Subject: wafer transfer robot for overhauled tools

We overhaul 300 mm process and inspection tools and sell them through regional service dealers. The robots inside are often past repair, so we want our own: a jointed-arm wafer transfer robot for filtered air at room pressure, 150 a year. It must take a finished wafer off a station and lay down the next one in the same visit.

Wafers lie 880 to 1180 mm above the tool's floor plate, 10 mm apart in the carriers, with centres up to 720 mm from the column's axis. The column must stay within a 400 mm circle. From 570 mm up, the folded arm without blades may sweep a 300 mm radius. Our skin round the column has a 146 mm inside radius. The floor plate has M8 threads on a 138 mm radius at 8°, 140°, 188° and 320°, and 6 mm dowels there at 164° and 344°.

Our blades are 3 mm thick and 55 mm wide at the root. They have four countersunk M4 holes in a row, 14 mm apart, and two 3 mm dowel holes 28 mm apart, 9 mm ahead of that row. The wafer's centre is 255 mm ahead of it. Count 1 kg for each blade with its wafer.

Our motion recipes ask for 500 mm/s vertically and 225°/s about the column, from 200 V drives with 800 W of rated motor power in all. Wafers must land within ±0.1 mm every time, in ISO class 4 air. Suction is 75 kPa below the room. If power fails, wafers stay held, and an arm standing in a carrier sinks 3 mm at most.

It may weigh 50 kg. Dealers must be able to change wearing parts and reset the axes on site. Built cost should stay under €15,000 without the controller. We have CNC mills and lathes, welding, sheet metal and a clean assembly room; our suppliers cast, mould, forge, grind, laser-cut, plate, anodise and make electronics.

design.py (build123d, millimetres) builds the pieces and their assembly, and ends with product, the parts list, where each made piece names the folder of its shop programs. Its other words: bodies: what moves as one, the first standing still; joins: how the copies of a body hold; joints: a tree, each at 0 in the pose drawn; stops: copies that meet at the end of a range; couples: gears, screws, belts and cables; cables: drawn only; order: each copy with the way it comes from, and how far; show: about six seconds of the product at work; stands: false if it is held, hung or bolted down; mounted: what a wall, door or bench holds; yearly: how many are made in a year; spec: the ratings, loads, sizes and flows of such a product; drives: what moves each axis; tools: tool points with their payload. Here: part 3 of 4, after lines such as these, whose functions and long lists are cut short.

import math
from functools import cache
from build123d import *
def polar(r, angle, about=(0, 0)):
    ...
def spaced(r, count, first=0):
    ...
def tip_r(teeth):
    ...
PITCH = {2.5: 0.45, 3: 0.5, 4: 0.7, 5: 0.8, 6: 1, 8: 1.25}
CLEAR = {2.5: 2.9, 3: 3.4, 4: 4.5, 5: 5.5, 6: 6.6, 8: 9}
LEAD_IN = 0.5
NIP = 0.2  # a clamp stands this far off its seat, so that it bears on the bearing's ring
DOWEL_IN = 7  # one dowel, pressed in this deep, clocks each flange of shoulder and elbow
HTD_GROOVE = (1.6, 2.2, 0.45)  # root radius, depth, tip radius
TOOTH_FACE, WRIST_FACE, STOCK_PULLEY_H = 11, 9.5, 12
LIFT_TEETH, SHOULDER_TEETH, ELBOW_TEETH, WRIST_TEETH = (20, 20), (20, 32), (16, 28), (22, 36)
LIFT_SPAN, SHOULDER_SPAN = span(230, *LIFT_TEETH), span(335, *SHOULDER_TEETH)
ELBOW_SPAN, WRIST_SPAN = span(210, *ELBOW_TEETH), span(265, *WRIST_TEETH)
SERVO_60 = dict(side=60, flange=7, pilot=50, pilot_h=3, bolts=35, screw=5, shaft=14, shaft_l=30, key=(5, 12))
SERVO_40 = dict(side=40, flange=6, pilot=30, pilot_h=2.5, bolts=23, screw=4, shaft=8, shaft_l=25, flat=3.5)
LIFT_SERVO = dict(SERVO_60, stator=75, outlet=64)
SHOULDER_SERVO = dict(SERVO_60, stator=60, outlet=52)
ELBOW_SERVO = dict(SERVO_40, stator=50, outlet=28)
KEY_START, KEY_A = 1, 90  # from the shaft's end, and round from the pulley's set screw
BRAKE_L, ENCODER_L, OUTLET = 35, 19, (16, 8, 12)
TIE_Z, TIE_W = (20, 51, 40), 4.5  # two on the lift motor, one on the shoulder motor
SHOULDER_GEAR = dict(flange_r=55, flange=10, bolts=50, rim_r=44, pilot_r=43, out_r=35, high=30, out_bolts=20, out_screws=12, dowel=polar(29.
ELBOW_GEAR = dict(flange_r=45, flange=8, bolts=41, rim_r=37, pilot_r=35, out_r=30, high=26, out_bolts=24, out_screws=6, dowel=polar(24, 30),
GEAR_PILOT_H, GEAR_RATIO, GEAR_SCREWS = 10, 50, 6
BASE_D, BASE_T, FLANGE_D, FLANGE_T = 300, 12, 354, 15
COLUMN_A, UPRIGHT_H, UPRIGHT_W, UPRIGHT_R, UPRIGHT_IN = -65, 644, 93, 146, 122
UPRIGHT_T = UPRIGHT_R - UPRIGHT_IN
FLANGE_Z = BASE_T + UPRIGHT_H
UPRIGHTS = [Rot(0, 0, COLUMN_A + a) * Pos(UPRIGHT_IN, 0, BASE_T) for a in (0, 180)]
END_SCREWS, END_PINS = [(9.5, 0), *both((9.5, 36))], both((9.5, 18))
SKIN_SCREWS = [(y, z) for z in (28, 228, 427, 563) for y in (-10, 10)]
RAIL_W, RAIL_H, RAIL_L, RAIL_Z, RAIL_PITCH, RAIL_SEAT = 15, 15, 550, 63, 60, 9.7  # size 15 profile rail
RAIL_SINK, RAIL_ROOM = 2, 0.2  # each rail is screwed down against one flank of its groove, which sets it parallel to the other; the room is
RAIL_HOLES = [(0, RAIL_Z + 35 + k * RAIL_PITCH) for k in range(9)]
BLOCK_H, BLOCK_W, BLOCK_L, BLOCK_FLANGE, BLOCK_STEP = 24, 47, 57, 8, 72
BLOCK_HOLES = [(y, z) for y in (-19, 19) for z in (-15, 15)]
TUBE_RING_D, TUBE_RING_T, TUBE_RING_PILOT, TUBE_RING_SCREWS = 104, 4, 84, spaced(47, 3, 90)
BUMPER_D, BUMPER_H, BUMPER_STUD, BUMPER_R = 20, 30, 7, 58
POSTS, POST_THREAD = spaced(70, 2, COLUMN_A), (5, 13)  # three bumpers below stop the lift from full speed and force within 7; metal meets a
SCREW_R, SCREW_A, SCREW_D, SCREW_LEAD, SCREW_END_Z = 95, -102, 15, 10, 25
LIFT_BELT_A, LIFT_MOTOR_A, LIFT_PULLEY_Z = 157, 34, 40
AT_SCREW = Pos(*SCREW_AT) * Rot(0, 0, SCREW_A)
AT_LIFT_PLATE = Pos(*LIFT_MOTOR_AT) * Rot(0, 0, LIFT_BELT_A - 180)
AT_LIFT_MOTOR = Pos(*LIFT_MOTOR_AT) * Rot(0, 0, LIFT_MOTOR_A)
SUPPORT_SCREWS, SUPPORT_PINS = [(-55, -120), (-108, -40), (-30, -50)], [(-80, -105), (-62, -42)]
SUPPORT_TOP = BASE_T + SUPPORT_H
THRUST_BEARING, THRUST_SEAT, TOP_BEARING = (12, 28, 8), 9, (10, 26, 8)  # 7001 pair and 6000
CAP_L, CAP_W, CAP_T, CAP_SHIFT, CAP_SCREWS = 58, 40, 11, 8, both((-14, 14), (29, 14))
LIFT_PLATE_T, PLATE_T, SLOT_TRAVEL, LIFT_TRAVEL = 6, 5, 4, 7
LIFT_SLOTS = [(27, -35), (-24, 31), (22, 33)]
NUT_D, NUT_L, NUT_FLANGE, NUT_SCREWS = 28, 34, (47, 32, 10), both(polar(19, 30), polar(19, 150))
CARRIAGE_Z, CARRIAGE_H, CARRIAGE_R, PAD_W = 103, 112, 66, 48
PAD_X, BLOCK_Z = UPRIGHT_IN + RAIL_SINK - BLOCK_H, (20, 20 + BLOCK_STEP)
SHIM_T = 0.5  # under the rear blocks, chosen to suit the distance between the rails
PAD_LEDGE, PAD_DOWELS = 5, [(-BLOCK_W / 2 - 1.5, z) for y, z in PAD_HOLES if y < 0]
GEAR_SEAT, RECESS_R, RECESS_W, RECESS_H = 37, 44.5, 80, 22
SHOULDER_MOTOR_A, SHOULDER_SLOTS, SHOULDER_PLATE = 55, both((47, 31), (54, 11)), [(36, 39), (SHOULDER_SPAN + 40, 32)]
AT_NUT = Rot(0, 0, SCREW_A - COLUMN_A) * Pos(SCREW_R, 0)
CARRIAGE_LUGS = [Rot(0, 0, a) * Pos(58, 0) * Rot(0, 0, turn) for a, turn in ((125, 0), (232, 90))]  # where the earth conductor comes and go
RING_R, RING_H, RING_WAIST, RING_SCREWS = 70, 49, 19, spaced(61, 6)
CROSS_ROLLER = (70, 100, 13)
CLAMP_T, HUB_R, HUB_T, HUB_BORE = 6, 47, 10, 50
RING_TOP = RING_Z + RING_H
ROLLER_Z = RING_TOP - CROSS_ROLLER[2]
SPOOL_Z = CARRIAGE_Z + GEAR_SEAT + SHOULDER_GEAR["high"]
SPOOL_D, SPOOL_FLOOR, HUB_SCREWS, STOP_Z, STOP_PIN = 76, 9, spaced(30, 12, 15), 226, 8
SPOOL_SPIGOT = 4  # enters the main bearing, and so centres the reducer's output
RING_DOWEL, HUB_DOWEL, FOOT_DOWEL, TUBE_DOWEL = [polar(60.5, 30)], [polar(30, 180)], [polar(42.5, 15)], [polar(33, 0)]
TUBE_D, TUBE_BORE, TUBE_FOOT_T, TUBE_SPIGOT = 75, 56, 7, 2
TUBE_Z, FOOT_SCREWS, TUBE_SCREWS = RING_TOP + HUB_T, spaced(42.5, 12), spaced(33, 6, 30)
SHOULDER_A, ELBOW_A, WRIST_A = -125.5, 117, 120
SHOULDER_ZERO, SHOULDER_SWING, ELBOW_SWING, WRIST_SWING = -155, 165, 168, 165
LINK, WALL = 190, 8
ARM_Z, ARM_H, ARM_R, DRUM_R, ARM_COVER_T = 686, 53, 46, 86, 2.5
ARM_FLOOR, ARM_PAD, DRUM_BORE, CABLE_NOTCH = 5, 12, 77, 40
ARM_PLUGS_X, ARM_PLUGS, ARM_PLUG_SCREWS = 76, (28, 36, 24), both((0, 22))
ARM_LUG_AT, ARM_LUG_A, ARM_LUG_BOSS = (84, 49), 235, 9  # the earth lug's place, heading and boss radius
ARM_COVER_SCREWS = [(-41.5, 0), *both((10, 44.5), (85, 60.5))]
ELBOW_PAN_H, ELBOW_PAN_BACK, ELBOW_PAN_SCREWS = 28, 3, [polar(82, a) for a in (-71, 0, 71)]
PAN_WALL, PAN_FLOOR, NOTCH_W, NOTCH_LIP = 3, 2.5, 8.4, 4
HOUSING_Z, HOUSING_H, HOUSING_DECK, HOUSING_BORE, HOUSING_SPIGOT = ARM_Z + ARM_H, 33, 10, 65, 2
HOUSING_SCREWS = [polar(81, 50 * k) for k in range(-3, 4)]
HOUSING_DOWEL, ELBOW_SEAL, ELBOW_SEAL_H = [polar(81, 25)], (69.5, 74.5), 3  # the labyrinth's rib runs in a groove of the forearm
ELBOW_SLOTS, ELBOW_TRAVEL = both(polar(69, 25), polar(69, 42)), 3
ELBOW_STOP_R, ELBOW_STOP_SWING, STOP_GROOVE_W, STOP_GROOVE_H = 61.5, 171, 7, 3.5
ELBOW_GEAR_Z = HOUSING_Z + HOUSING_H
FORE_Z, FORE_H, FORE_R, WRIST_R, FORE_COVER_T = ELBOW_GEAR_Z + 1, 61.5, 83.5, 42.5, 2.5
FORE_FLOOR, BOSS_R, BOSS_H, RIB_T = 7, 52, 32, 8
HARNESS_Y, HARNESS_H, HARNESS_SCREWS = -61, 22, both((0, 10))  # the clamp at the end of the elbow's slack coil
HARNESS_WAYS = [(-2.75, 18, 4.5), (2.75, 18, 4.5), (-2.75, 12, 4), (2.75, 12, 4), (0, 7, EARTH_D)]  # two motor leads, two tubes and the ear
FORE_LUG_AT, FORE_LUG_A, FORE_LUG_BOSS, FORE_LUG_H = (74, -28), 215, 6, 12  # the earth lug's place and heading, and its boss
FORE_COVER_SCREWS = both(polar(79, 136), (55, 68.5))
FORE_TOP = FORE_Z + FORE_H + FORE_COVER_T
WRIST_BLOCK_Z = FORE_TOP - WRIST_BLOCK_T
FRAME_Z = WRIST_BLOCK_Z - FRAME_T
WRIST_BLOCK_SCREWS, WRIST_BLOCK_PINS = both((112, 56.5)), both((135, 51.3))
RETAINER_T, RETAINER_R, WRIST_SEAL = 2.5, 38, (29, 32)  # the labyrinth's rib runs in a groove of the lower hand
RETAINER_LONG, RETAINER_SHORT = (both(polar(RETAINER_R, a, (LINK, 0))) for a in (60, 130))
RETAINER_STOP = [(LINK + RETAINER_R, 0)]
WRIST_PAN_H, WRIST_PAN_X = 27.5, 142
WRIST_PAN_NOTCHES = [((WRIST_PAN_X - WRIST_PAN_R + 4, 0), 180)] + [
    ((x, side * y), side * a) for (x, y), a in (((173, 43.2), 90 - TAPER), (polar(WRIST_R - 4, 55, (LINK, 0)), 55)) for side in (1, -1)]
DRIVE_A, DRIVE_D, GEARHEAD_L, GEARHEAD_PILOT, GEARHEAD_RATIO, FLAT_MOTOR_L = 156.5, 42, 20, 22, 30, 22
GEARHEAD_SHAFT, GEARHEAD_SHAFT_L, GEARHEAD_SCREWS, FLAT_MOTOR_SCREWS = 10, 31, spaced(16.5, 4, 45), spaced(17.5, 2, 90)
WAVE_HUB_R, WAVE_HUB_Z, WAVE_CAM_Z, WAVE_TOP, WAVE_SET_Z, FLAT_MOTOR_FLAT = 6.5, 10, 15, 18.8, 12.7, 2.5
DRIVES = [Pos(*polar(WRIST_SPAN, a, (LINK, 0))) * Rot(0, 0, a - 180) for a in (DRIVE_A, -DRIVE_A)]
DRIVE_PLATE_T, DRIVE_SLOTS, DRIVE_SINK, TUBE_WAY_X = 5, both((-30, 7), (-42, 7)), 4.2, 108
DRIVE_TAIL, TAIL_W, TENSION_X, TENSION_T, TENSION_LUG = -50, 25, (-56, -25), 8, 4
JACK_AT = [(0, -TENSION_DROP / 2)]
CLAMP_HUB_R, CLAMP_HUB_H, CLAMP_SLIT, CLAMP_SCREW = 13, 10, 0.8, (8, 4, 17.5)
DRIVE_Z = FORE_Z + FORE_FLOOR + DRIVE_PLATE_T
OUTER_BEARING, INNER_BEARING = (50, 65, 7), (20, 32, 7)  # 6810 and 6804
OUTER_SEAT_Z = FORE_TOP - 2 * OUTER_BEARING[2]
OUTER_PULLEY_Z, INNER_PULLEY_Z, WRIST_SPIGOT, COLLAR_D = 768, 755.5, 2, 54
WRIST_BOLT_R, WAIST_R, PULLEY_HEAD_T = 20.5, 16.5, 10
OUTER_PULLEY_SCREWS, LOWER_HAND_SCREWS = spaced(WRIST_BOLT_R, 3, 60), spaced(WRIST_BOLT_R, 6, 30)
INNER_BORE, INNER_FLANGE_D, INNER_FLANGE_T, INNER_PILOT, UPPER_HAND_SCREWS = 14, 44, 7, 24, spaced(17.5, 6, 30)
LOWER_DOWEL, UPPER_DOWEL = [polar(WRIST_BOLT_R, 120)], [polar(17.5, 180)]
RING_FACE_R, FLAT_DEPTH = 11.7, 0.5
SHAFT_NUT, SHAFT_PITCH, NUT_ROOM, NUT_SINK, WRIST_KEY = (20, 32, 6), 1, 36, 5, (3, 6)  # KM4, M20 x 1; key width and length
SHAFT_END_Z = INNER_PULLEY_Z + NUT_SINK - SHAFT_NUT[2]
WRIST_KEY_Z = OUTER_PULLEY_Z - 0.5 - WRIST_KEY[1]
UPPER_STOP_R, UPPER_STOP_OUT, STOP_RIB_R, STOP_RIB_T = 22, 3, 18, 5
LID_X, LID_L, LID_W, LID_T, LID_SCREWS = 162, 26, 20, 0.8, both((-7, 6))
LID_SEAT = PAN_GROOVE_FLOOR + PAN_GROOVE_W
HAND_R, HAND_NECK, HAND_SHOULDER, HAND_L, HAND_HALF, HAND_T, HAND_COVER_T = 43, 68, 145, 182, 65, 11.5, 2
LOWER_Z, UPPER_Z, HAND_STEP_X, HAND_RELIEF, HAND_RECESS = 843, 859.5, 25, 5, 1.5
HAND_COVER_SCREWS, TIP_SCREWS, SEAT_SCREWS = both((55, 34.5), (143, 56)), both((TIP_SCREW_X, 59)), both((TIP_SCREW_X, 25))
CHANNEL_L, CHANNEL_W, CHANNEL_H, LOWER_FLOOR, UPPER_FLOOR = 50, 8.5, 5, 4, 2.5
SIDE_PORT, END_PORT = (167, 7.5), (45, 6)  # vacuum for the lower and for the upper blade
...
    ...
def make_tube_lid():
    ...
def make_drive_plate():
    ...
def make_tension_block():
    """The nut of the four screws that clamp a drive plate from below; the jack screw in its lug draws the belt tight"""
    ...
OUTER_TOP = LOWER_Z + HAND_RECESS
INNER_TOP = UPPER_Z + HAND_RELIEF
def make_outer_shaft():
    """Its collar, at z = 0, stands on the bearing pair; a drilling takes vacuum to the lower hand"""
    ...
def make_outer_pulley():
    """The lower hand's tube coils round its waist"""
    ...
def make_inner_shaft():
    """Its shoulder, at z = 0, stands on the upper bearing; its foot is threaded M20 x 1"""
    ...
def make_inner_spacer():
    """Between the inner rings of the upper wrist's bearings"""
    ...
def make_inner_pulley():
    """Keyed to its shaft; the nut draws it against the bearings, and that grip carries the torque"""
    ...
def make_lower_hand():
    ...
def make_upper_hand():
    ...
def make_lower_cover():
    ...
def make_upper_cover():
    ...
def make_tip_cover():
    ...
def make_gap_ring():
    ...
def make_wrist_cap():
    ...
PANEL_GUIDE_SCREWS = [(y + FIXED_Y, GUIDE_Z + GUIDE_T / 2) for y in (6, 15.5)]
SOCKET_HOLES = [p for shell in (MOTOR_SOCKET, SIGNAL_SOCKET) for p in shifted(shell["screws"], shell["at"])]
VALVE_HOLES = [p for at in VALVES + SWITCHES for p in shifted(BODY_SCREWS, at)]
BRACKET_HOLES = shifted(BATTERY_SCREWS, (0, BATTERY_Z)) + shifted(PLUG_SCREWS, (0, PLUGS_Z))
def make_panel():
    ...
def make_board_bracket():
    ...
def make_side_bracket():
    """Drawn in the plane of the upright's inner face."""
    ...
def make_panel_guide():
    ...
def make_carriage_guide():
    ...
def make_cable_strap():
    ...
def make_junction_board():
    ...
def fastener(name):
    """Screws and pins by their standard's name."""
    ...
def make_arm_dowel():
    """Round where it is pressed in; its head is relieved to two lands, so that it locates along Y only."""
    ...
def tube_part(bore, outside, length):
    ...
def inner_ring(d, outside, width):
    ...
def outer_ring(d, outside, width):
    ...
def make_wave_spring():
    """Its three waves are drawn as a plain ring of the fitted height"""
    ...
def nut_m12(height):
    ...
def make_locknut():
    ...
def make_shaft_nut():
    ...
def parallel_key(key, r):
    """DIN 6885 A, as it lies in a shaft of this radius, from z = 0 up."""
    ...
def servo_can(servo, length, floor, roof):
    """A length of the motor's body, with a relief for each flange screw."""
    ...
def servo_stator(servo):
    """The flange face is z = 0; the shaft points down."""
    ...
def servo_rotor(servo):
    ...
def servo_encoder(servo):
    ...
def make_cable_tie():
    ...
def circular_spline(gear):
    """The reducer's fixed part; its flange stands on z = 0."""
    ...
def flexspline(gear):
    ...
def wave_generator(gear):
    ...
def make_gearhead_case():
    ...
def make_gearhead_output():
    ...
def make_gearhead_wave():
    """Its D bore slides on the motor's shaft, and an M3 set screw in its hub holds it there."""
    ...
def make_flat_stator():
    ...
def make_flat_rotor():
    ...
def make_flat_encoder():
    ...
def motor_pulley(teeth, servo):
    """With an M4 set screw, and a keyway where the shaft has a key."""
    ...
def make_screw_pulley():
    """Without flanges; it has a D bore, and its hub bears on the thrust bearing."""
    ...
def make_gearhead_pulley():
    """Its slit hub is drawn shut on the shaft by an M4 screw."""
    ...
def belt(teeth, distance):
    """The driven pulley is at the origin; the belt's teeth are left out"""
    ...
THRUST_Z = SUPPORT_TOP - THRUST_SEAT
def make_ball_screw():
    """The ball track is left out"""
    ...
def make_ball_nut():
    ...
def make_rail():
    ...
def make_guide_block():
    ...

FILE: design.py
def make_bumper():
    with BuildPart() as bumper:
        revolve(section((0, -BUMPER_STUD), (2.5, -BUMPER_STUD, LEAD_IN), (2.5, 0), (BUMPER_D / 2, 0), (BUMPER_D / 2, BUMPER_H, 2), (0, BUMPER_H)), Axis.Z)
    return bumper.part


def housing(size, holes, d, depth):
    """A small unit that stands on z = 0, with its fixing holes."""
    with BuildPart() as unit:
        Box(*size, align=STANDING)
        chamfer(unit.edges().group_by(Axis.Z)[-1], 1)
        drill(holes, d, 0, depth)
    return unit.part


def make_saddle():
    with BuildPart() as saddle:
        add(housing((17, 10, 16), ORIGIN, 4, 8))
        for x, d in SADDLE_HOLES:
            drill([(-x, SADDLE_HOLE_Z)], d, -5, 10, Plane.XZ)
    return saddle.part


def make_battery():
    """The screws go into ears beside the cell."""
    with BuildPart() as case:
        Box(*BATTERY_CASE, align=STANDING)
        fillet(case.edges().filter_by(Axis.Y).group_by(Axis.Z)[-1], 5)
        add(housing(BATTERY_EARS, BATTERY_SCREWS, 3, BATTERY_EARS[2]))
    return case.part


def make_harness_clamp():
    """Its two halves are drawn as one"""
    with BuildPart() as clamp:
        add(housing((RIB_T, 27, HARNESS_H), HARNESS_SCREWS, CLEAR[3], HARNESS_H))
        for y, z, d in HARNESS_WAYS:
            drill([(y, z)], d, -RIB_T, 2 * RIB_T, Plane.YZ)
    return clamp.part


def make_plugs():
    with BuildPart() as plugs:
        add(housing((48, 16, 8), PLUG_SCREWS, 3, 8))
        with GridLocations(16, 0, 3, 1):
            with Locations((0, 8, 8)):
                Box(14, 44, 11, align=STANDING)
    return plugs.part


def make_arm_plugs():
    with BuildPart() as plugs:
        Box(ARM_PLUGS[0], 2 * ARM_PLUG_SCREWS[0][1] + 8, 5, align=STANDING)
        Box(*ARM_PLUGS, align=STANDING)
        drill(ARM_PLUG_SCREWS, CLEAR[3], 0, 5)
    return plugs.part


def make_lead_clamp():
    """Its foam pad is left out"""
    with BuildPart() as clamp:
        add(housing((12, 70, 11), BRIDGE_SCREWS, CLEAR[4], 11))
        Box(12, 50, 7, align=STANDING, mode=Mode.SUBTRACT)
    return clamp.part


def make_earth_lug():
    with BuildPart() as lug:
        with BuildSketch():
            Circle(4)
            Rectangle(8, 4, align=(Align.MIN, Align.CENTER))
            Circle(2.15, mode=Mode.SUBTRACT)
        extrude(amount=LUG_T)
        with BuildSketch(Plane.YZ.offset(7)):
            with Locations((0, 2.3)):
                Circle(2.2)
        extrude(amount=LUG_L - 7)
    return lug.part


def make_socket(shell):
    r = shell["d"] / 2
    with BuildPart() as connector:
        with BuildSketch():
            RectangleRounded(shell["flange"], shell["flange"], 3)
        extrude(amount=2.5)
        revolve(section((0, -SOCKET_BACK), (r, -SOCKET_BACK, 1), (r, 14, 1), (r - 2, 14), (r - 2, 6), (0, 6)), Axis.Z)
        drill(shell["screws"], 3.2, 0, 2.5)
    return connector.part


def make_fan():
    with BuildPart() as fan:
        with BuildSketch():
            RectangleRounded(40, 40, 3)
            Circle(18.5, mode=Mode.SUBTRACT)
            Circle(9)
            with PolarLocations(13.5, 7):
                Rectangle(13, 3, rotation=25)
        extrude(amount=10)
        drill(FAN_SCREWS, CLEAR[3], 0, 10)
    return fan.part


def make_inlet():
    """A bulkhead Y fitting with an M12 x 1 thread, for one supply tube and two branches."""
    with BuildPart() as inlet:
        Cylinder(6, 14, align=STANDING)
        with Locations((0, 0, -14)):
            Box(18, 16, 14, align=STANDING)
        drill(ORIGIN, 6, 14, -22)
        drill([(-4.5, -7), (4.5, -7)], 2.5, 0, -8, Plane.XZ)
    return inlet.part


def barb(thread, length, inner=0):
    """A nipple for 4 x 2.5 tube; its thread points down."""
    with BuildPart() as nipple:
        with BuildSketch():
            RegularPolygon(thread / 2 + 1, 6, major_radius=False)
        extrude(amount=3)
        Cylinder(thread / 2, length, align=(Align.CENTER, Align.CENTER, Align.MAX))
        with Locations((0, 0, -length - inner)):
            Cylinder(1.4, length + inner + 2 * thread + 2, align=STANDING)
        drill(ORIGIN, 1.6, -20, 40)
    return nipple.part


def make_elbow_barb():
    with BuildPart() as nipple:
        revolve(section((0, -4), (1.5, -4), (1.5, 0), (3, 0), (3, 8, LEAD_IN), (0, 8)), Axis.Z)
        with BuildSketch(radial(0, 5.5)):
            Circle(1.4)
        extrude(amount=8)
        drill(ORIGIN, 1.6, -4, 10)
        drill(ORIGIN, 1.6, 0, 8, radial(0, 5.5))
    return nipple.part


# Where things stand

def up(z):
    return Pos(0, 0, z)


OVER = Rot(180, 0, 0)
OUTWARD, INWARD = Plane.YZ.location, Plane.YZ.location * Rot(0, 180, 0)
world = Pos(0, 0, 0)
front = UPRIGHTS[0]
carriage = Rot(0, 0, COLUMN_A) * up(CARRIAGE_Z)
shoulder_drive = carriage * Rot(0, 0, SHOULDER_MOTOR_A)
shoulder_gear = shoulder_drive * up(GEAR_SEAT)
shoulder_motor = shoulder_drive * Pos(SHOULDER_SPAN, 0, RECESS_H)
shoulder_belt = shoulder_gear * up(TOOTH_FACE / 2 - SHOULDER_GEAR["shaft_l"])
shoulder_pulley = shoulder_belt * up(TOOTH_FACE / 2 + INPUT_HUB_H) * OVER
lift_motor = AT_LIFT_MOTOR * up(SUPPORT_TOP + LIFT_PLATE_T)
shoulder = Rot(0, 0, SHOULDER_A)
elbow = shoulder * Pos(LINK, 0)
elbow_gear = elbow * up(ELBOW_GEAR_Z) * Rot(0, 0, 30)
elbow_plate = elbow * up(HOUSING_Z - HOUSING_SPIGOT - PLATE_T)
elbow_motor = elbow_plate * Pos(ELBOW_SPAN, 0) * OVER
elbow_belt = elbow * up(ELBOW_GEAR_Z + TOOTH_FACE / 2 - ELBOW_GEAR["shaft_l"])
elbow_pulley = elbow_belt * up(TOOTH_FACE / 2 + INPUT_HUB_H) * OVER
fore = elbow * Rot(0, 0, ELBOW_A)
wrist = fore * Pos(LINK, 0)
hand = wrist * Rot(0, 0, WRIST_A)
drives = [fore * drive * up(DRIVE_Z) for drive in DRIVES]
wrist_belts = [fore * drive * up(z + WRIST_FACE / 2) for drive, z in zip(DRIVES, (OUTER_PULLEY_Z, INNER_PULLEY_Z))]
panel = Rot(0, 0, PANEL_A) * Pos(PANEL_X, 0, BASE_T)
loop = Rot(0, 0, PANEL_A)
bracket = Rot(0, 0, BRACKET_A) * Pos(BRACKET_X, 0, BASE_T)
board = bracket * Pos(SHEET_T - STANDOFF_L, 0, BOARD_Z) * INWARD
bridge = bracket * Pos(BRIDGE_X, 0)
guides = [loop * Pos(0, FIXED_Y, BASE_T + GUIDE_Z), loop * Pos(0, MOVING_Y, CARRIAGE_Z) * OVER]
straps = [loop * Pos(0, y, z) * Rot(90, 0, 0) for y, z in ((FIXED_Y + GUIDE_FACE, BASE_T + GUIDE_Z), (MOVING_Y - GUIDE_FACE + SHEET_T, CARRIAGE_Z - GUIDE_T))]
harness_clamp = fore * Pos(0, HARNESS_Y, FORE_Z + BOSS_H)
wrist_pan = fore * up(FORE_Z - WRIST_PAN_H)
tube_lid = wrist_pan * Pos(LID_X, 0, LID_SEAT)
rails = [frame * Pos(RAIL_SINK, 0) for frame in UPRIGHTS]
arm_plugs = shoulder * Pos(ARM_PLUGS_X, 0, ARM_Z + ARM_FLOOR)
lugs = [Pos(*EARTH_AT[0], BASE_T) * Rot(0, 0, 180), Pos(*EARTH_AT[0], BASE_T + LUG_T) * Rot(0, 0, -112), Pos(*EARTH_AT[1], FLANGE_Z) * Rot(0, 0, -115) * OVER,
        *[carriage * lug * OVER for lug in CARRIAGE_LUGS], shoulder * Pos(*ARM_LUG_AT, ARM_Z + ARM_PAD) * Rot(0, 0, ARM_LUG_A),
        fore * Pos(*FORE_LUG_AT, FORE_Z + FORE_LUG_H) * Rot(0, 0, FORE_LUG_A)]
blocks = [frame * up(CARRIAGE_Z - BASE_T + z) for frame in rails for z in BLOCK_Z]
small_pulleys = {
    "Lift": AT_LIFT_MOTOR * up(LIFT_PULLEY_Z),
    "Shoulder": shoulder_belt * Pos(SHOULDER_SPAN, 0, -STOCK_PULLEY_H / 2),
    "Elbow": elbow_belt * Pos(ELBOW_SPAN, 0, -STOCK_PULLEY_H / 2),
}
wrist_pulleys = [frame * turn * up(-STOCK_PULLEY_H / 2) for frame, turn in zip(wrist_belts, (OVER, world))]
motor_keys = [frame * Rot(0, 0, KEY_A) * up(KEY_START - SERVO_60["shaft_l"]) for frame in (lift_motor, shoulder_motor)]


def on(frame, points, z=0, turn=world):
    """Places on a level face: screws point down, or up with OVER."""
    return [frame * Pos(x, y, z) * turn for x, y in points]


def on_wall(frame, points, x, turn):
    """Places (y, z) on an upright face; screw heads look OUTWARD or INWARD."""
    return [frame * Pos(x, y, z) * turn for y, z in points]


def set_screw(frame, flat_at, length, z, angle=0):
    return frame * Rot(0, 0, angle) * Pos(flat_at + length, 0, z) * OUTWARD


def bolts(servo):
    return spaced(servo["bolts"], 4, 45)


def clocking(frame, points, z, turn=world):
    """Places of diamond pins: their lands stand across the flange's radius."""
    return [frame * Pos(x, y, z) * Rot(0, 0, math.degrees(math.atan2(y, x))) * turn for x, y in points]


arm_dowels = (clocking(carriage, RING_DOWEL, CARRIAGE_H - DOWEL_IN) + clocking(shoulder, [SHOULDER_GEAR["dowel"]], SPOOL_Z + DOWEL_IN, OVER)
              + clocking(shoulder, HUB_DOWEL, ROLLER_Z + SPOOL_SPIGOT - DOWEL_IN) + clocking(shoulder, FOOT_DOWEL, TUBE_Z - DOWEL_IN)
              + clocking(shoulder, TUBE_DOWEL, ARM_Z + TUBE_SPIGOT - DOWEL_IN) + clocking(elbow, HOUSING_DOWEL, HOUSING_Z - DOWEL_IN)
              + clocking(fore * Rot(0, 0, 30), [ELBOW_GEAR["dowel"]], FORE_Z + BOSS_H, OVER))

# Screws are class 12.9, nickel-plated, and go in with threadlocker.
FASTENERS = {
    "Upright pin": ("ISO2338 6x16", [p for f in UPRIGHTS for z in (-6, UPRIGHT_H - 10) for p in on(f, END_PINS, z)]),
    "Support pin": ("ISO2338 6x16", on(world, SUPPORT_PINS, BASE_T - 6)),
    "Base screw": ("ISO4762 M6x20", on(world, at_uprights(END_SCREWS) + SUPPORT_SCREWS, 6.5, OVER)),
    "Post screw": ("ISO4762 M5x16", on(world, POSTS, 5.5, OVER)),
    "Flange screw": ("ISO4762 M6x20", on(world, at_uprights(END_SCREWS), FLANGE_Z + FLANGE_T - 6.5)),
    "Rail screw": ("ISO4762 M4x20", [p for f in rails for p in on_wall(f, RAIL_HOLES, -RAIL_SEAT, INWARD)]),
    "Skin screw": ("ISO4762 M4x8", [p for f in UPRIGHTS for p in on_wall(f, SKIN_SCREWS, UPRIGHT_T - 1, OUTWARD)]),
    "Side screw": ("ISO4762 M4x10", on_wall(front, SIDE_SCREWS, -SHEET_T, INWARD)),
    "Saddle screw": ("ISO4762 M4x8", on_wall(front, SADDLES, 0, OUTWARD)),
    "Sensor plug screw": ("ISO4762 M3x8", on_wall(front, shifted(BODY_SCREWS, SENSOR_PLUG_AT), -SHEET_T, INWARD)),
    "Sensor screw": ("ISO4762 M3x30", on_wall(front, SENSOR_SCREWS, -SENSOR_SIZE[0], INWARD)),
    "Tube ring screw": ("ISO10642 M3x10", on(world, TUBE_RING_SCREWS, FLANGE_Z + FLANGE_T)),
    "Cap screw": ("ISO4762 M4x16", on(AT_SCREW, CAP_SCREWS, SUPPORT_TOP + NIP + CAP_T - 4.5)),
    "Lift plate screw": ("ISO4762 M4x12", on(AT_LIFT_PLATE, LIFT_SLOTS, SUPPORT_TOP + LIFT_PLATE_T)),
    "Lift motor screw": ("ISO4762 M5x12", on(lift_motor, bolts(SERVO_60), SERVO_60["flange"])),
    "Lift set screw": ("ISO4026 M4x6", [set_screw(small_pulleys["Lift"], SERVO_60["shaft"] / 2, 6, STOCK_PULLEY_H / 2)]),
    "Foot screw": ("ISO4762 M4x10", on(bracket, BRACKET_FOOT, SHEET_T) + on(panel, PANEL_FOOT, SHEET_T) + on(panel, PANEL_FOOT, UPRIGHT_H - SHEET_T, OVER)),
    "Lead clamp screw": ("ISO4762 M4x18", on(bridge, BRIDGE_SCREWS, 11)),
    "Earth screw": ("ISO4762 M4x8", [frame * up(LUG_T) for frame in lugs[1:]]),
    "Strap screw": ("ISO4762 M4x12", on(straps[0], STRAP_SCREWS, SHEET_T) + on(straps[1], STRAP_SCREWS, 0, OVER)),
    "Socket screw": ("ISO4762 M3x6", on_wall(panel, SOCKET_HOLES, SHEET_T + 2.5, OUTWARD)),
    "Fan screw": ("ISO4762 M3x14", on_wall(panel, shifted(FAN_SCREWS, FAN_AT), SHEET_T + 10, OUTWARD)),
    "Valve screw": ("ISO4762 M3x10", on_wall(panel, VALVE_HOLES, SHEET_T, OUTWARD)),
    "Panel guide screw": ("ISO4762 M4x12", on_wall(panel, PANEL_GUIDE_SCREWS, SHEET_T, OUTWARD)),
    "Bracket screw": ("ISO4762 M3x10", on_wall(bracket, BRACKET_HOLES, SHEET_T, OUTWARD)),
    "Board screw": ("ISO4762 M3x6", on(board, BOARD_HOLES, BOARD_T)),

    "Block screw": ("ISO4762 M4x16", [p for f in blocks for p in on_wall(f, BLOCK_HOLES, BLOCK_FLANGE - BLOCK_H, OUTWARD)]),
    "Nut screw": ("ISO4762 M4x16", on(carriage * AT_NUT, NUT_SCREWS, 4.5 - NUT_FLANGE[2], OVER)),
    "Block dowel": ("ISO2338 3x10", on_wall(carriage, PAD_DOWELS, SHIM_T - PAD_X + 6, INWARD)),
    "Hand dowel": ("ISO2338 3x8", on(hand, LOWER_DOWEL, OUTER_TOP - 5.5) + on(hand, UPPER_DOWEL, INNER_TOP - 4.5)),
    "Shoulder gear screw": ("ISO4762 M4x18", on(shoulder_gear, spaced(SHOULDER_GEAR["bolts"], GEAR_SCREWS), SHOULDER_GEAR["flange"])),
    "Shoulder plate screw": ("ISO4762 M4x12", on(shoulder_drive, SHOULDER_SLOTS, RECESS_H - PLATE_T, OVER)),
    "Shoulder motor screw": ("ISO4762 M5x12", on(shoulder_motor, bolts(SERVO_60), SERVO_60["flange"])),
    "Shoulder set screw": ("ISO4026 M4x6", [set_screw(small_pulleys["Shoulder"], SERVO_60["shaft"] / 2, 6, STOCK_PULLEY_H / 2)]),
    "Shoulder input screw": ("ISO4026 M4x8", [set_screw(shoulder_pulley, SHOULDER_GEAR["shaft"] / 2 - FLAT_DEPTH, 8, INPUT_HUB_H / 2, a) for a in INPUT_SET_A]),
    "Carriage guide screw": ("ISO4762 M4x25", on(guides[1], GUIDE_SCREWS, GUIDE_T)),
    "Ring screw": ("ISO4762 M5x65", on(carriage, RING_SCREWS, CARRIAGE_H + RING_H + CLAMP_T)),
    "Ring stop pin": ("ISO2338 8x24", [Rot(0, 0, SHOULDER_ZERO + 180) * Pos(SPOOL_D / 2 + 1.5, 0, STOP_Z) * OUTWARD]),
    "Spool stop pin": ("ISO2338 8x18", [shoulder * Pos(HUB_BORE / 2 + 1, 0, STOP_Z) * OUTWARD]),
    "Spool screw": ("ISO4762 M4x18", on(shoulder, output_bolts(SHOULDER_GEAR), SPOOL_Z + SPOOL_FLOOR)),
    "Hub screw": ("ISO4762 M4x25", on(shoulder, HUB_SCREWS, TUBE_Z - TUBE_SPIGOT - 5)),
    "Tube foot screw": ("ISO4762 M4x14", on(shoulder, FOOT_SCREWS, TUBE_Z + TUBE_FOOT_T)),
    "Tube top screw": ("ISO4762 M5x20", on(shoulder, TUBE_SCREWS, ARM_Z + ARM_PAD)),
    "Arm plug screw": ("ISO4762 M3x10", on(arm_plugs, ARM_PLUG_SCREWS, 5)),
    "Arm cover screw": ("ISO10642 M3x8", on(shoulder, ARM_COVER_SCREWS, HOUSING_Z + ARM_COVER_T)),
    "Elbow pan screw": ("ISO4762 M3x10", on(elbow, ELBOW_PAN_SCREWS, ARM_Z - NOTCH_LIP, OVER)),
    "Housing screw": ("ISO4762 M4x30", on(elbow, HOUSING_SCREWS, ELBOW_GEAR_Z - 12)),
    "Elbow gear screw": ("ISO4762 M4x16", on(elbow_gear, spaced(ELBOW_GEAR["bolts"], GEAR_SCREWS), ELBOW_GEAR["flange"])),
    "Elbow plate screw": ("ISO4762 M4x12", on(elbow_plate, ELBOW_SLOTS, 0, OVER)),
    "Elbow motor screw": ("ISO4762 M4x10", on(elbow_motor, bolts(SERVO_40), SERVO_40["flange"])),
    "Elbow set screw": ("ISO4026 M4x6", [set_screw(small_pulleys["Elbow"], SERVO_40["flat"], 6, STOCK_PULLEY_H / 2)]),
    "Elbow input screw": ("ISO4026 M4x8", [set_screw(elbow_pulley, ELBOW_GEAR["shaft"] / 2 - FLAT_DEPTH, 8, INPUT_HUB_H / 2, a) for a in INPUT_SET_A]),
    "Elbow stop pin": ("ISO2338 6x12", on(elbow, [(-ELBOW_STOP_R, 0)], ELBOW_GEAR_Z - 8.5)),
    "Forearm screw": ("ISO4762 M4x16", on(fore, output_bolts(ELBOW_GEAR, 30), FORE_Z + BOSS_H)),
    "Forearm cover screw": ("ISO10642 M3x8", on(fore, FORE_COVER_SCREWS, FORE_TOP)),
    "Wrist block pin": ("ISO2338 3x20", on(fore, WRIST_BLOCK_PINS, FRAME_Z - 6)),
    "Wrist block screw": ("ISO10642 M3x35", on(fore, WRIST_BLOCK_SCREWS, FORE_TOP)),
    "Retainer long screw": ("ISO10642 M3x40", on(fore, RETAINER_LONG, FORE_TOP + RETAINER_T)),
    "Retainer short screw": ("ISO10642 M3x10", on(fore, RETAINER_SHORT, FORE_TOP + RETAINER_T)),
    "Wrist stop pin": ("ISO2338 5x16", on(fore, RETAINER_STOP, FORE_TOP - 10.5)),
    "Wrist pan screw": ("ISO4762 M3x10", on(fore, [at for at, _ in WRIST_PAN_NOTCHES], FORE_Z - NOTCH_LIP, OVER)),
    "Tube lid screw": ("ISO4762 M2.5x5", on(tube_lid, LID_SCREWS, LID_T)),
    "Harness screw": ("ISO4762 M3x30", on(harness_clamp, HARNESS_SCREWS, HARNESS_H)),
    "Drive plate screw": ("ISO4762 M4x16", [p for f in drives for p in on(f, DRIVE_SLOTS, FORE_Z + DRIVE_SINK - DRIVE_Z, OVER)]),
    "Jack screw": ("ISO4762 M2.5x12", [p for f in drives for p in on_wall(f, JACK_AT, TENSION_X[0], INWARD)]),
    "Gearhead screw": ("ISO10642 M3x10", [p for f in drives for p in on(f, GEARHEAD_SCREWS, -DRIVE_PLATE_T, OVER)]),
    "Wave set screw": ("ISO4026 M3x4", [set_screw(f, FLAT_MOTOR_FLAT, 4, WAVE_SET_Z) for f in drives]),
    "Wrist motor screw": ("ISO4762 M3x30", [p for f in drives for p in on(f, FLAT_MOTOR_SCREWS, GEARHEAD_L + FLAT_MOTOR_L)]),
    "Pulley clamp screw": ("ISO4762 M4x12", [f * Pos(*CLAMP_SCREW) * Rot(-90, 0, 0) for f in wrist_pulleys]),
    "Outer pulley screw": ("ISO4762 M3x25", on(hand, OUTER_PULLEY_SCREWS, OUTER_TOP - 4.5)),
    "Lower hand screw": ("ISO4762 M3x8", on(hand, LOWER_HAND_SCREWS, LOWER_Z + LOWER_FLOOR)),
    "Lower stop pin": ("ISO2338 4x10", on(hand, [(-RETAINER_R, 0)], LOWER_Z - 3)),
    "Lower cover screw": ("ISO10642 M2.5x8", on(hand, HAND_COVER_SCREWS + TIP_SCREWS, LOWER_Z + HAND_T + HAND_COVER_T)),
    "Gap ring screw": ("ISO4762 M2.5x12", on(hand, GAP_RING_SCREWS, LOWER_Z + HAND_T + GAP_RING_H - 3)),
    "Upper stop pin": ("ISO2338 4x10", on(hand, [(-UPPER_STOP_R, 0)], INNER_PULLEY_Z - UPPER_STOP_OUT)),
    "Upper hand screw": ("ISO4762 M3x12", on(hand, UPPER_HAND_SCREWS, UPPER_Z + HAND_T)),
    "Upper cover screw": ("ISO10642 M2.5x8", on(hand, HAND_COVER_SCREWS + TIP_SCREWS + SEAT_SCREWS, UPPER_Z + HAND_T + HAND_COVER_T)),
    "Wrist cap screw": ("ISO4762 M2.5x12", on(hand, DOME_SCREWS, UPPER_Z + HAND_T + HAND_COVER_T + DOME_LIP)),
}


def fitted(name):
    standard, places = FASTENERS[name]
    return [place * fastener(standard) for place in places]


def copies(shape, places):
    return [place * shape for place in places]


if __name__ == "__main__":
    thrust = [AT_SCREW * up(THRUST_Z + k * THRUST_BEARING[2]) for k in (0, 1)]
    outer_pair = [wrist * up(OUTER_SEAT_Z + k * OUTER_BEARING[2]) for k in (0, 1)]
    inner_pair = [hand * up(z) for z in (OUTER_PULLEY_Z, OUTER_TOP - INNER_BEARING[2])]
    flat_motors = [frame * up(GEARHEAD_L) for frame in drives]
    bumpers = on(world, [polar(BUMPER_R, SCREW_A)], SUPPORT_TOP) + on(world, spaced(BUMPER_R, 2, COLUMN_A + 90), FLANGE_Z, OVER) + on(world, POSTS, SUPPORT_TOP)
    ties = [lift_motor * up(TIE_Z[0]), lift_motor * up(TIE_Z[1]), shoulder_motor * up(TIE_Z[2])]
    assembly = Compound(children=[
        world * make_base(),  # Base-1
        *copies(make_upright(), UPRIGHTS),  # Upright
        up(FLANGE_Z) * make_flange(),  # Flange-1
        up(FLANGE_Z + FLANGE_T - TUBE_RING_T) * make_tube_ring(),  # Tube ring-1
        *copies(make_rail(), [frame * up(RAIL_Z) for frame in rails]),  # Rail
        *copies(make_bumper(), bumpers),  # Bumper
        *copies(make_bumper_post(), on(world, POSTS, BASE_T)),  # Bumper post
        up(BASE_T) * make_screw_support(),  # Screw support-1
        AT_SCREW * up(SUPPORT_TOP + NIP) * make_bearing_cap(),  # Bearing cap-1
        *copies(outer_ring(*THRUST_BEARING), thrust),  # Thrust outer ring
        *copies(inner_ring(*THRUST_BEARING), thrust),  # Thrust inner ring
        AT_SCREW * up(FLANGE_Z) * outer_ring(*TOP_BEARING),  # Top outer ring-1
        AT_SCREW * up(FLANGE_Z) * inner_ring(*TOP_BEARING),  # Top inner ring-1
        AT_SCREW * up(SCREW_END_Z) * make_ball_screw(),  # Ball screw-1
        AT_SCREW * up(LIFT_PULLEY_Z) * make_screw_pulley(),  # Screw pulley-1
        AT_SCREW * up(LIFT_PULLEY_Z) * OVER * make_locknut(),  # Locknut-1
        AT_LIFT_PLATE * up(SUPPORT_TOP) * make_lift_plate(),  # Lift plate-1
        lift_motor * servo_stator(LIFT_SERVO),  # Lift stator-1
        lift_motor * servo_rotor(LIFT_SERVO),  # Lift rotor-1
        lift_motor * up(LIFT_SERVO["stator"]) * servo_can(LIFT_SERVO, BRAKE_L, 12, 4),  # Lift brake-1
        lift_motor * up(LIFT_SERVO["stator"] + BRAKE_L) * servo_encoder(LIFT_SERVO),  # Lift encoder-1
        *copies(motor_pulley(LIFT_TEETH[0], SERVO_60), [small_pulleys["Lift"], small_pulleys["Shoulder"]]),  # Motor pulley
        *copies(parallel_key(SERVO_60["key"], SERVO_60["shaft"] / 2), motor_keys),  # Motor key
        AT_LIFT_PLATE * up(LIFT_PULLEY_Z + STOCK_PULLEY_H / 2) * belt(LIFT_TEETH, LIFT_SPAN),  # Lift belt-1
        *copies(make_cable_tie(), ties),  # Cable tie
        front * Pos(-SHEET_T, 0) * OUTWARD * make_side_bracket(),  # Side bracket-1
        *copies(make_saddle(), on_wall(front, SADDLES, -SHEET_T, INWARD)),  # Saddle
        *copies(housing(SENSOR_PLUG, BODY_SCREWS, 3, 6), on_wall(front, [SENSOR_PLUG_AT], 0, OUTWARD)),  # Sensor plug
        *copies(housing(SENSOR_SIZE[1:] + SENSOR_SIZE[:1], BODY_SCREWS, CLEAR[3], SENSOR_SIZE[0]), on_wall(front, [(SENSOR_Y, z) for z in SENSOR_Z], 0, INWARD)),  # Limit sensor
        panel * make_panel(),  # Panel-1
        *copies(make_socket(MOTOR_SOCKET), on_wall(panel, [MOTOR_SOCKET["at"]], SHEET_T, OUTWARD)),  # Motor socket
        *copies(make_socket(SIGNAL_SOCKET), on_wall(panel, [SIGNAL_SOCKET["at"]], SHEET_T, OUTWARD)),  # Signal socket
        *copies(make_earth_lug(), lugs),  # Earth lug
        *copies(make_fan(), on_wall(panel, [FAN_AT], SHEET_T, OUTWARD)),  # Fan
        *copies(make_inlet(), on_wall(panel, [INLET_AT], 0, OUTWARD)),  # Vacuum inlet
        *copies(nut_m12(6), on_wall(panel, [INLET_AT], SHEET_T, OUTWARD)),  # Inlet nut
        *copies(housing((11, 44, 18), BODY_SCREWS, 3, 8), on_wall(panel, VALVES, 0, INWARD)),  # Valve
        *copies(housing((11, 30, 18), BODY_SCREWS, 3, 8), on_wall(panel, SWITCHES, 0, INWARD)),  # Pressure switch
        guides[0] * make_panel_guide(),  # Panel guide-1
        *copies(make_cable_strap(), straps),  # Cable strap
        bridge * make_lead_clamp(),  # Lead clamp-1
        bracket * make_board_bracket(),  # Board bracket-1
        *copies(tube_part(3, 4.2, STANDOFF_L), on_wall(bracket, shifted(BOARD_HOLES, (0, BOARD_Z)), SHEET_T, INWARD)),  # Standoff
        board * make_junction_board(),  # Junction board-1
        *copies(make_battery(), on_wall(bracket, [(0, BATTERY_Z)], 0, INWARD)),  # Battery
        *copies(make_plugs(), on_wall(bracket, [(0, PLUGS_Z)], 0, INWARD)),  # Motor plugs
        carriage * make_carriage(),  # Carriage-1
        *copies(make_guide_block(), blocks),  # Guide block
        carriage * Pos(-PAD_X, 0) * OUTWARD * make_block_shim(),  # Block shim-1
        carriage * AT_NUT * make_ball_nut(),  # Ball nut-1
        guides[1] * make_carriage_guide(),  # Carriage guide-1
        shoulder_drive * up(RECESS_H - PLATE_T) * make_shoulder_plate(),  # Shoulder plate-1
        shoulder_motor * servo_stator(SHOULDER_SERVO),  # Shoulder stator-1
        shoulder_motor * servo_rotor(SHOULDER_SERVO),  # Shoulder rotor-1
        shoulder_motor * up(SHOULDER_SERVO["stator"]) * servo_encoder(SHOULDER_SERVO),  # Shoulder encoder-1
        shoulder_belt * belt(SHOULDER_TEETH, SHOULDER_SPAN),  # Shoulder belt-1
        shoulder_pulley * make_shoulder_pulley(),  # Shoulder pulley-1
        shoulder_gear * circular_spline(SHOULDER_GEAR),  # Shoulder circular spline-1
        shoulder_gear * wave_generator(SHOULDER_GEAR),  # Shoulder wave generator-1
        shoulder * up(CARRIAGE_Z + GEAR_SEAT) * flexspline(SHOULDER_GEAR),  # Shoulder flexspline-1
        shoulder * up(SPOOL_Z) * make_shoulder_sleeve(),  # Shoulder sleeve-1
        shoulder * up(SPOOL_Z) * make_spool(),  # Spool-1
        carriage * up(CARRIAGE_H) * make_ring_housing(),  # Ring housing-1
        up(ROLLER_Z) * outer_ring(*CROSS_ROLLER),  # Cross roller outer ring-1
        up(ROLLER_Z) * inner_ring(*CROSS_ROLLER),  # Cross roller inner ring-1
        carriage * up(CARRIAGE_H + RING_H) * make_clamp_ring(),  # Clamp ring-1
        shoulder * up(RING_TOP) * make_shoulder_hub(),  # Shoulder hub-1
        shoulder * up(TUBE_Z) * make_lift_tube(),  # Lift tube-1
        shoulder * up(ARM_Z) * make_upper_arm(),  # Upper arm-1
        arm_plugs * make_arm_plugs(),  # Arm plugs-1
        shoulder * up(HOUSING_Z) * make_arm_cover(),  # Arm cover-1
        elbow * up(ARM_Z - ELBOW_PAN_H) * make_elbow_pan(),  # Elbow pan-1
        elbow * up(HOUSING_Z) * make_elbow_housing(),  # Elbow housing-1
        elbow_plate * make_elbow_plate(),  # Elbow plate-1
        elbow_motor * servo_stator(ELBOW_SERVO),  # Elbow stator-1
        elbow_motor * servo_rotor(ELBOW_SERVO),  # Elbow rotor-1
        elbow_motor * up(ELBOW_SERVO["stator"]) * servo_encoder(ELBOW_SERVO),  # Elbow encoder-1
        small_pulleys["Elbow"] * motor_pulley(ELBOW_TEETH[0], SERVO_40),  # Elbow motor pulley-1
        elbow_belt * belt(ELBOW_TEETH, ELBOW_SPAN),  # Elbow belt-1
        elbow_pulley * make_elbow_pulley(),  # Elbow pulley-1
        elbow_gear * circular_spline(ELBOW_GEAR),  # Elbow circular spline-1
        elbow * up(ELBOW_GEAR_Z) * wave_generator(ELBOW_GEAR),  # Elbow wave generator-1
        fore * up(ELBOW_GEAR_Z) * Rot(0, 0, 30) * flexspline(ELBOW_GEAR),  # Elbow flexspline-1
        fore * up(ELBOW_GEAR_Z + ELBOW_GEAR["high"]) * make_elbow_sleeve(),  # Elbow sleeve-1
        fore * up(FORE_Z) * make_forearm(),  # Forearm-1
        harness_clamp * make_harness_clamp(),  # Harness clamp-1
        fore * up(FORE_Z + FORE_H) * make_forearm_cover(),  # Forearm cover-1
        fore * up(FRAME_Z) * make_wrist_frame(),  # Wrist frame-1
        fore * up(WRIST_BLOCK_Z) * make_wrist_block(),  # Wrist block-1
        wrist * up(FORE_TOP) * make_retainer(),  # Retainer-1
        wrist_pan * make_wrist_pan(),  # Wrist pan-1
        tube_lid * make_tube_lid(),  # Tube lid-1
        *copies(make_drive_plate(), [frame * up(-DRIVE_PLATE_T) for frame in drives]),  # Drive plate
        *copies(make_tension_block(), drives),  # Tension block
        *copies(make_gearhead_case(), drives),  # Gearhead case
        *copies(make_gearhead_output(), drives),  # Gearhead output
        *copies(make_gearhead_wave(), drives),  # Gearhead wave generator
        *copies(make_flat_stator(), flat_motors),  # Wrist stator
        *copies(make_flat_rotor(), flat_motors),  # Wrist rotor
        *copies(make_flat_encoder(), [frame * up(FLAT_MOTOR_L) for frame in flat_motors]),  # Wrist encoder
        *copies(make_gearhead_pulley(), wrist_pulleys),  # Gearhead pulley
        *copies(belt(WRIST_TEETH, WRIST_SPAN), [frame * Pos(WRIST_SPAN, 0) * Rot(0, 0, 180) for frame in wrist_belts]),  # Wrist belt
        *copies(outer_ring(*OUTER_BEARING), outer_pair),  # Lower wrist outer ring
        *copies(inner_ring(*OUTER_BEARING), outer_pair),  # Lower wrist inner ring
        *copies(outer_ring(*INNER_BEARING), inner_pair),  # Upper wrist outer ring
        *copies(inner_ring(*INNER_BEARING), inner_pair),  # Upper wrist inner ring
        hand * up(OUTER_PULLEY_Z + INNER_BEARING[2]) * make_wave_spring(),  # Wave spring-1
        hand * up(FORE_TOP) * make_outer_shaft(),  # Outer shaft-1
        hand * up(OUTER_PULLEY_Z) * make_outer_pulley(),  # Outer pulley-1
        hand * Pos(WRIST_BOLT_R, 0, OUTER_SEAT_Z - WRIST_SPIGOT) * OVER * barb(3, 4),  # Shaft barb-1
        hand * Pos(WRIST_BOLT_R, 0, OUTER_TOP) * make_elbow_barb(),  # Hub barb-1
        hand * up(LOWER_Z) * make_lower_hand(),  # Lower hand-1
        hand * up(LOWER_Z + HAND_T) * make_lower_cover(),  # Lower cover-1
        hand * up(LOWER_Z + HAND_T) * make_gap_ring(),  # Gap ring-1
        hand * up(OUTER_TOP) * make_inner_shaft(),  # Inner shaft-1
        hand * up(OUTER_PULLEY_Z + INNER_BEARING[2]) * make_inner_spacer(),  # Inner spacer-1
        hand * up(INNER_PULLEY_Z) * make_inner_pulley(),  # Inner pulley-1
        hand * up(WRIST_KEY_Z) * parallel_key(WRIST_KEY, INNER_BEARING[0] / 2),  # Wrist key-1
        hand * up(SHAFT_END_Z) * make_shaft_nut(),  # Shaft nut-1
        hand * up(UPPER_Z) * make_upper_hand(),  # Upper hand-1
        hand * up(UPPER_Z + HAND_T) * make_upper_cover(),  # Upper cover-1
        hand * up(UPPER_Z + HAND_T) * make_tip_cover(),  # Tip cover-1
        hand * up(UPPER_Z + HAND_T + HAND_COVER_T) * make_wrist_cap(),  # Wrist cap-1
        *copies(barb(5, 5, 10), [hand * Pos(SIDE_PORT[0], HAND_HALF, LOWER_Z + SIDE_PORT[1]) * Rot(-90, 0, 0), hand * Pos(HAND_L, END_PORT[0], UPPER_Z + END_PORT[1]) * OUTWARD]),  # Blade barb
        *fitted("Upright pin"),  # Upright pin
        *fitted("Support pin"),  # Support pin
        *fitted("Base screw"),  # Base screw
        *fitted("Post screw"),  # Post screw
        *fitted("Flange screw"),  # Flange screw
        *fitted("Rail screw"),  # Rail screw
        *fitted("Skin screw"),  # Skin screw
        *fitted("Side screw"),  # Side screw
        *fitted("Saddle screw"),  # Saddle screw
        *fitted("Sensor plug screw"),  # Sensor plug screw
        *fitted("Sensor screw"),  # Sensor screw
        *fitted("Tube ring screw"),  # Tube ring screw
        *fitted("Cap screw"),  # Cap screw
        *fitted("Lift plate screw"),  # Lift plate screw
        *fitted("Lift motor screw"),  # Lift motor screw
        *fitted("Lift set screw"),  # Lift set screw
        *fitted("Foot screw"),  # Foot screw
        *fitted("Lead clamp screw"),  # Lead clamp screw
        *fitted("Earth screw"),  # Earth screw
        *fitted("Strap screw"),  # Strap screw
        *fitted("Socket screw"),  # Socket screw
        *fitted("Fan screw"),  # Fan screw
        *fitted("Valve screw"),  # Valve screw
        *fitted("Panel guide screw"),  # Panel guide screw
        *fitted("Bracket screw"),  # Bracket screw
        *fitted("Board screw"),  # Board screw
        *fitted("Block screw"),  # Block screw
        *fitted("Nut screw"),  # Nut screw
        *fitted("Block dowel"),  # Block dowel
        *copies(make_arm_dowel(), arm_dowels),  # Arm dowel
        *fitted("Hand dowel"),  # Hand dowel
        *fitted("Shoulder gear screw"),  # Shoulder gear screw
        *fitted("Shoulder plate screw"),  # Shoulder plate screw
        *fitted("Shoulder motor screw"),  # Shoulder motor screw
        *fitted("Shoulder set screw"),  # Shoulder set screw
        *fitted("Shoulder input screw"),  # Shoulder input screw
        *fitted("Carriage guide screw"),  # Carriage guide screw
        *fitted("Ring screw"),  # Ring screw
        *fitted("Ring stop pin"),  # Ring stop pin
        *fitted("Spool stop pin"),  # Spool stop pin
        *fitted("Spool screw"),  # Spool screw
        *fitted("Hub screw"),  # Hub screw
        *fitted("Tube foot screw"),  # Tube foot screw
        *fitted("Tube top screw"),  # Tube top screw
        *fitted("Arm plug screw"),  # Arm plug screw
        *fitted("Arm cover screw"),  # Arm cover screw
        *fitted("Elbow pan screw"),  # Elbow pan screw
        *fitted("Housing screw"),  # Housing screw
        *fitted("Elbow gear screw"),  # Elbow gear screw
        *fitted("Elbow plate screw"),  # Elbow plate screw
        *fitted("Elbow motor screw"),  # Elbow motor screw
        *fitted("Elbow set screw"),  # Elbow set screw
        *fitted("Elbow input screw"),  # Elbow input screw
        *fitted("Elbow stop pin"),  # Elbow stop pin
        *fitted("Forearm screw"),  # Forearm screw
        *fitted("Forearm cover screw"),  # Forearm cover screw
        *fitted("Wrist block pin"),  # Wrist block pin
        *fitted("Wrist block screw"),  # Wrist block screw
        *fitted("Retainer long screw"),  # Retainer long screw
        *fitted("Retainer short screw"),  # Retainer short screw
        *fitted("Wrist stop pin"),  # Wrist stop pin
        *fitted("Wrist pan screw"),  # Wrist pan screw
        *fitted("Tube lid screw"),  # Tube lid screw
        *fitted("Harness screw"),  # Harness screw
        *fitted("Drive plate screw"),  # Drive plate screw
        *fitted("Jack screw"),  # Jack screw
        *fitted("Gearhead screw"),  # Gearhead screw
        *fitted("Wave set screw"),  # Wave set screw
        *fitted("Wrist motor screw"),  # Wrist motor screw
        *fitted("Pulley clamp screw"),  # Pulley clamp screw
        *fitted("Outer pulley screw"),  # Outer pulley screw
        *fitted("Lower hand screw"),  # Lower hand screw
        *fitted("Lower stop pin"),  # Lower stop pin
        *fitted("Lower cover screw"),  # Lower cover screw
        *fitted("Gap ring screw"),  # Gap ring screw
        *fitted("Upper stop pin"),  # Upper stop pin
        *fitted("Upper hand screw"),  # Upper hand screw

        *fitted("Upper cover screw"),  # Upper cover screw
        *fitted("Wrist cap screw"),  # Wrist cap screw
    ])


# The product

def of(*names):
    """Copies by name; a fastener's name stands for all its copies, any other for the first."""
    found = []
    for name in names:
        count = len(FASTENERS[name][1]) if name in FASTENERS else 1
        found += [name] if name[-1].isdigit() else [f"{name}-{k + 1}" for k in range(count)]
    return found


def some(name, first, last):
    return [f"{name}-{k}" for k in range(first, last + 1)]


def point(frame, x=0, y=0, z=0):
    return [round(v, 3) for v in (frame * Pos(x, y, z)).position]


def way(frame, x, y, z):
    return [round(v, 5) for v in ((frame * Pos(x, y, z)).position - frame.position).normalized()]


UP, DOWN = [0, 0, 1], [0, 0, -1]


def put(names, side=UP, travel=60):
    return {"put": of(*names) if isinstance(names, list) else [names] if names[0] == "@" else of(names), "from": side, "travel": travel}


def reached_in(names, first, side):
    """It comes from the side, and goes the last bit along its axis."""
    return {"put": of(names), "path": [first, [200 * v for v in side]]}


def start(*names):
    return {"put": of(*names)}


def wound(name, how="wound"):
    return {"put": of(name), "in_place": how}


def group(name, *steps):
    return {"group": name, "steps": list(steps)}


def made(name, material, finish):
    return {"folder": name.lower().replace(" ", "_"), "material": material, "finish": finish}


def bought(name, finish, grams, material="steel C45", threads=()):
    return {"bought": name, "finish": finish, "material": material, "grams": grams, **({"threads": list(threads)} if threads else {})}


def thread(m, start, end, male=False, pitch=None):
    return {"male": male, "d": m, "pitch": pitch or PITCH[m], "from": list(start), "to": list(end)}


def threads(points, m, z, depth):
    return [thread(m, (x, y, z), (x, y, z + depth)) for x, y in points]


def set_thread(teeth, bore):
    return [thread(4, (tip_r(teeth) - HTD_GROOVE[1], 0, STOCK_PULLEY_H / 2), (bore / 2, 0, STOCK_PULLEY_H / 2))]


ALU, STAINLESS, ACETAL, RACE = "aluminium 6061-T6", "stainless steel 304", "acetal (POM)", "bearing steel 100Cr6"
MADE = {
    (ALU, "aluminium"): ["Base", "Upright", "Flange", "Spool", "Ring housing", "Clamp ring", "Shoulder hub", "Lift tube", "Upper arm", "Elbow pan", "Elbow housing",
                         "Forearm", "Wrist frame", "Wrist block", "Wrist pan", "Shoulder pulley", "Elbow pulley", "Outer pulley", "Inner pulley",
                         "Bumper post", "Tension block"],
    (ALU, "#85877f anodised aluminium"): ["Screw support", "Bearing cap", "Carriage"],
    ("aluminium 7075-T6", "aluminium"): ["Lower hand", "Upper hand"],
    ("aluminium 5052-H32", "aluminium"): ["Arm cover", "Forearm cover", "Lower cover", "Upper cover", "Tip cover"],
    (STAINLESS, "stainless steel"): ["Lift plate", "Shoulder plate", "Elbow plate", "Drive plate", "Panel", "Board bracket", "Side bracket",
                                     "Cable strap", "Block shim", "Tube lid"],
    ("stainless steel 303", "stainless steel"): ["Outer shaft", "Inner shaft", "Inner spacer", "Retainer"],
    (ACETAL, "white plastic"): ["Wrist cap", "Tube ring", "Shoulder sleeve", "Elbow sleeve"],
    (ACETAL, "black plastic"): ["Gap ring", "Panel guide", "Carriage guide"],
    ("FR4", "green plastic"): ["Junction board"],
}
LIFT_MOTOR = "AC servo motor 200 V 400 W, 60 mm flange, 1.27 N m, with 24 V spring brake and absolute encoder"
SHOULDER_MOTOR = "AC servo motor 200 V 200 W, 60 mm flange, 0.64 N m, with absolute encoder"
ELBOW_MOTOR = "AC servo motor 200 V 100 W, 40 mm flange, 0.32 N m, with absolute encoder"
WRIST_MOTOR = "flat AC servo motor 200 V 50 W, 42 mm, 0.16 N m, with absolute encoder"
SHOULDER_REDUCER = "hollow-shaft strain wave reducer size 25, 50:1"
ELBOW_REDUCER = "sealed hollow-shaft strain wave reducer size 20, 50:1, with cross-roller output bearing"
GEARHEAD = "strain wave reducer size 11, 30:1, with output shaft and bearing"
BALL_SCREW, GUIDE = "ground ball screw 15 x 10 with flange nut", "linear guide size 15, rail 550 long with two flange blocks"
BLACK, POLYAMIDE = "#1c1f1b paint", "PA6"
# The bearings of shoulder and wrists have seals on both sides, and clean-room grease.
BOUGHT = {
    "Rail": bought(GUIDE, "steel", 830), "Guide block": bought(GUIDE, "blackened steel", 200),
    "Bumper": bought("urethane bumper 20 x 30 with M5 stud", "black rubber", 14, "TPU", [thread(5, (0, 0, 0), (0, 0, -BUMPER_STUD), True)]),
    "Thrust outer ring": bought("angular contact ball bearing 7001, matched pair", "steel", 16, RACE),
    "Thrust inner ring": bought("angular contact ball bearing 7001, matched pair", "steel", 7, RACE),
    "Top outer ring": {"bought": "BEARING 6000"}, "Top inner ring": {"bought": "BEARING 6000"},
    "Ball screw": bought(BALL_SCREW, "blackened steel", 820, threads=[thread(12, (0, 0, LIFT_PULLEY_Z - SCREW_END_Z + 1), (0, 0, 0), True, 1)]),
    "Ball nut": bought(BALL_SCREW, "steel", 200),
    "Screw pulley": bought("HTD 5M pulley without flanges, 20 teeth, D bore 12", "aluminium", 18, ALU), "Locknut": {"bought": "ISO10511 M12x1"},
    "Motor pulley": bought("HTD 5M pulley, 20 teeth, bore 14 with keyway", "aluminium", 19, ALU, set_thread(LIFT_TEETH[0], SERVO_60["shaft"])),
    "Elbow motor pulley": bought("HTD 5M pulley, 16 teeth, bore 8", "aluminium", 13, ALU, set_thread(ELBOW_TEETH[0], SERVO_40["shaft"])),
    "Gearhead pulley": bought("5GT pulley with zero-backlash grooves, 22 teeth, clamp hub, bore 10", "aluminium", 36, ALU,
                              [thread(4, (CLAMP_SCREW[0], -CLAMP_SLIT / 2, CLAMP_SCREW[2]), (CLAMP_SCREW[0], -10, CLAMP_SCREW[2]))]),
    **{f"{name} belt": bought(f"toothed belt HTD {length}-5M-9", "black rubber", length // 28, "TPU") for name, length in (("Lift", 230), ("Shoulder", 335), ("Elbow", 210))},
    "Wrist belt": bought("toothed belt 265-5GT-9, polyurethane with aramid cords", "black rubber", 9, "TPU"),
    "Motor key": bought("parallel key DIN 6885 A 5 x 5 x 12", "steel", 2), "Wrist key": bought("parallel key DIN 6885 A 3 x 3 x 6", "steel", 0.4),
    "Arm dowel": bought("diamond locating pin 4 x 12, hardened, press-in shank m6, head g6", "steel", 1, RACE),
    "Shaft nut": bought("self-locking bearing nut KM4, M20 x 1", "steel", 21, threads=[thread(SHAFT_NUT[0], (0, 0, 0), (0, 0, SHAFT_NUT[2]), pitch=SHAFT_PITCH)]),
    "Lift stator": bought(LIFT_MOTOR, BLACK, 800), "Lift rotor": bought(LIFT_MOTOR, "steel", 330), "Lift brake": bought(LIFT_MOTOR, BLACK, 480),
    "Lift encoder": bought(LIFT_MOTOR, "black plastic", 70, POLYAMIDE),
    "Shoulder stator": bought(SHOULDER_MOTOR, BLACK, 560), "Shoulder rotor": bought(SHOULDER_MOTOR, "steel", 240), "Shoulder encoder": bought(SHOULDER_MOTOR, "black plastic", 70, POLYAMIDE),
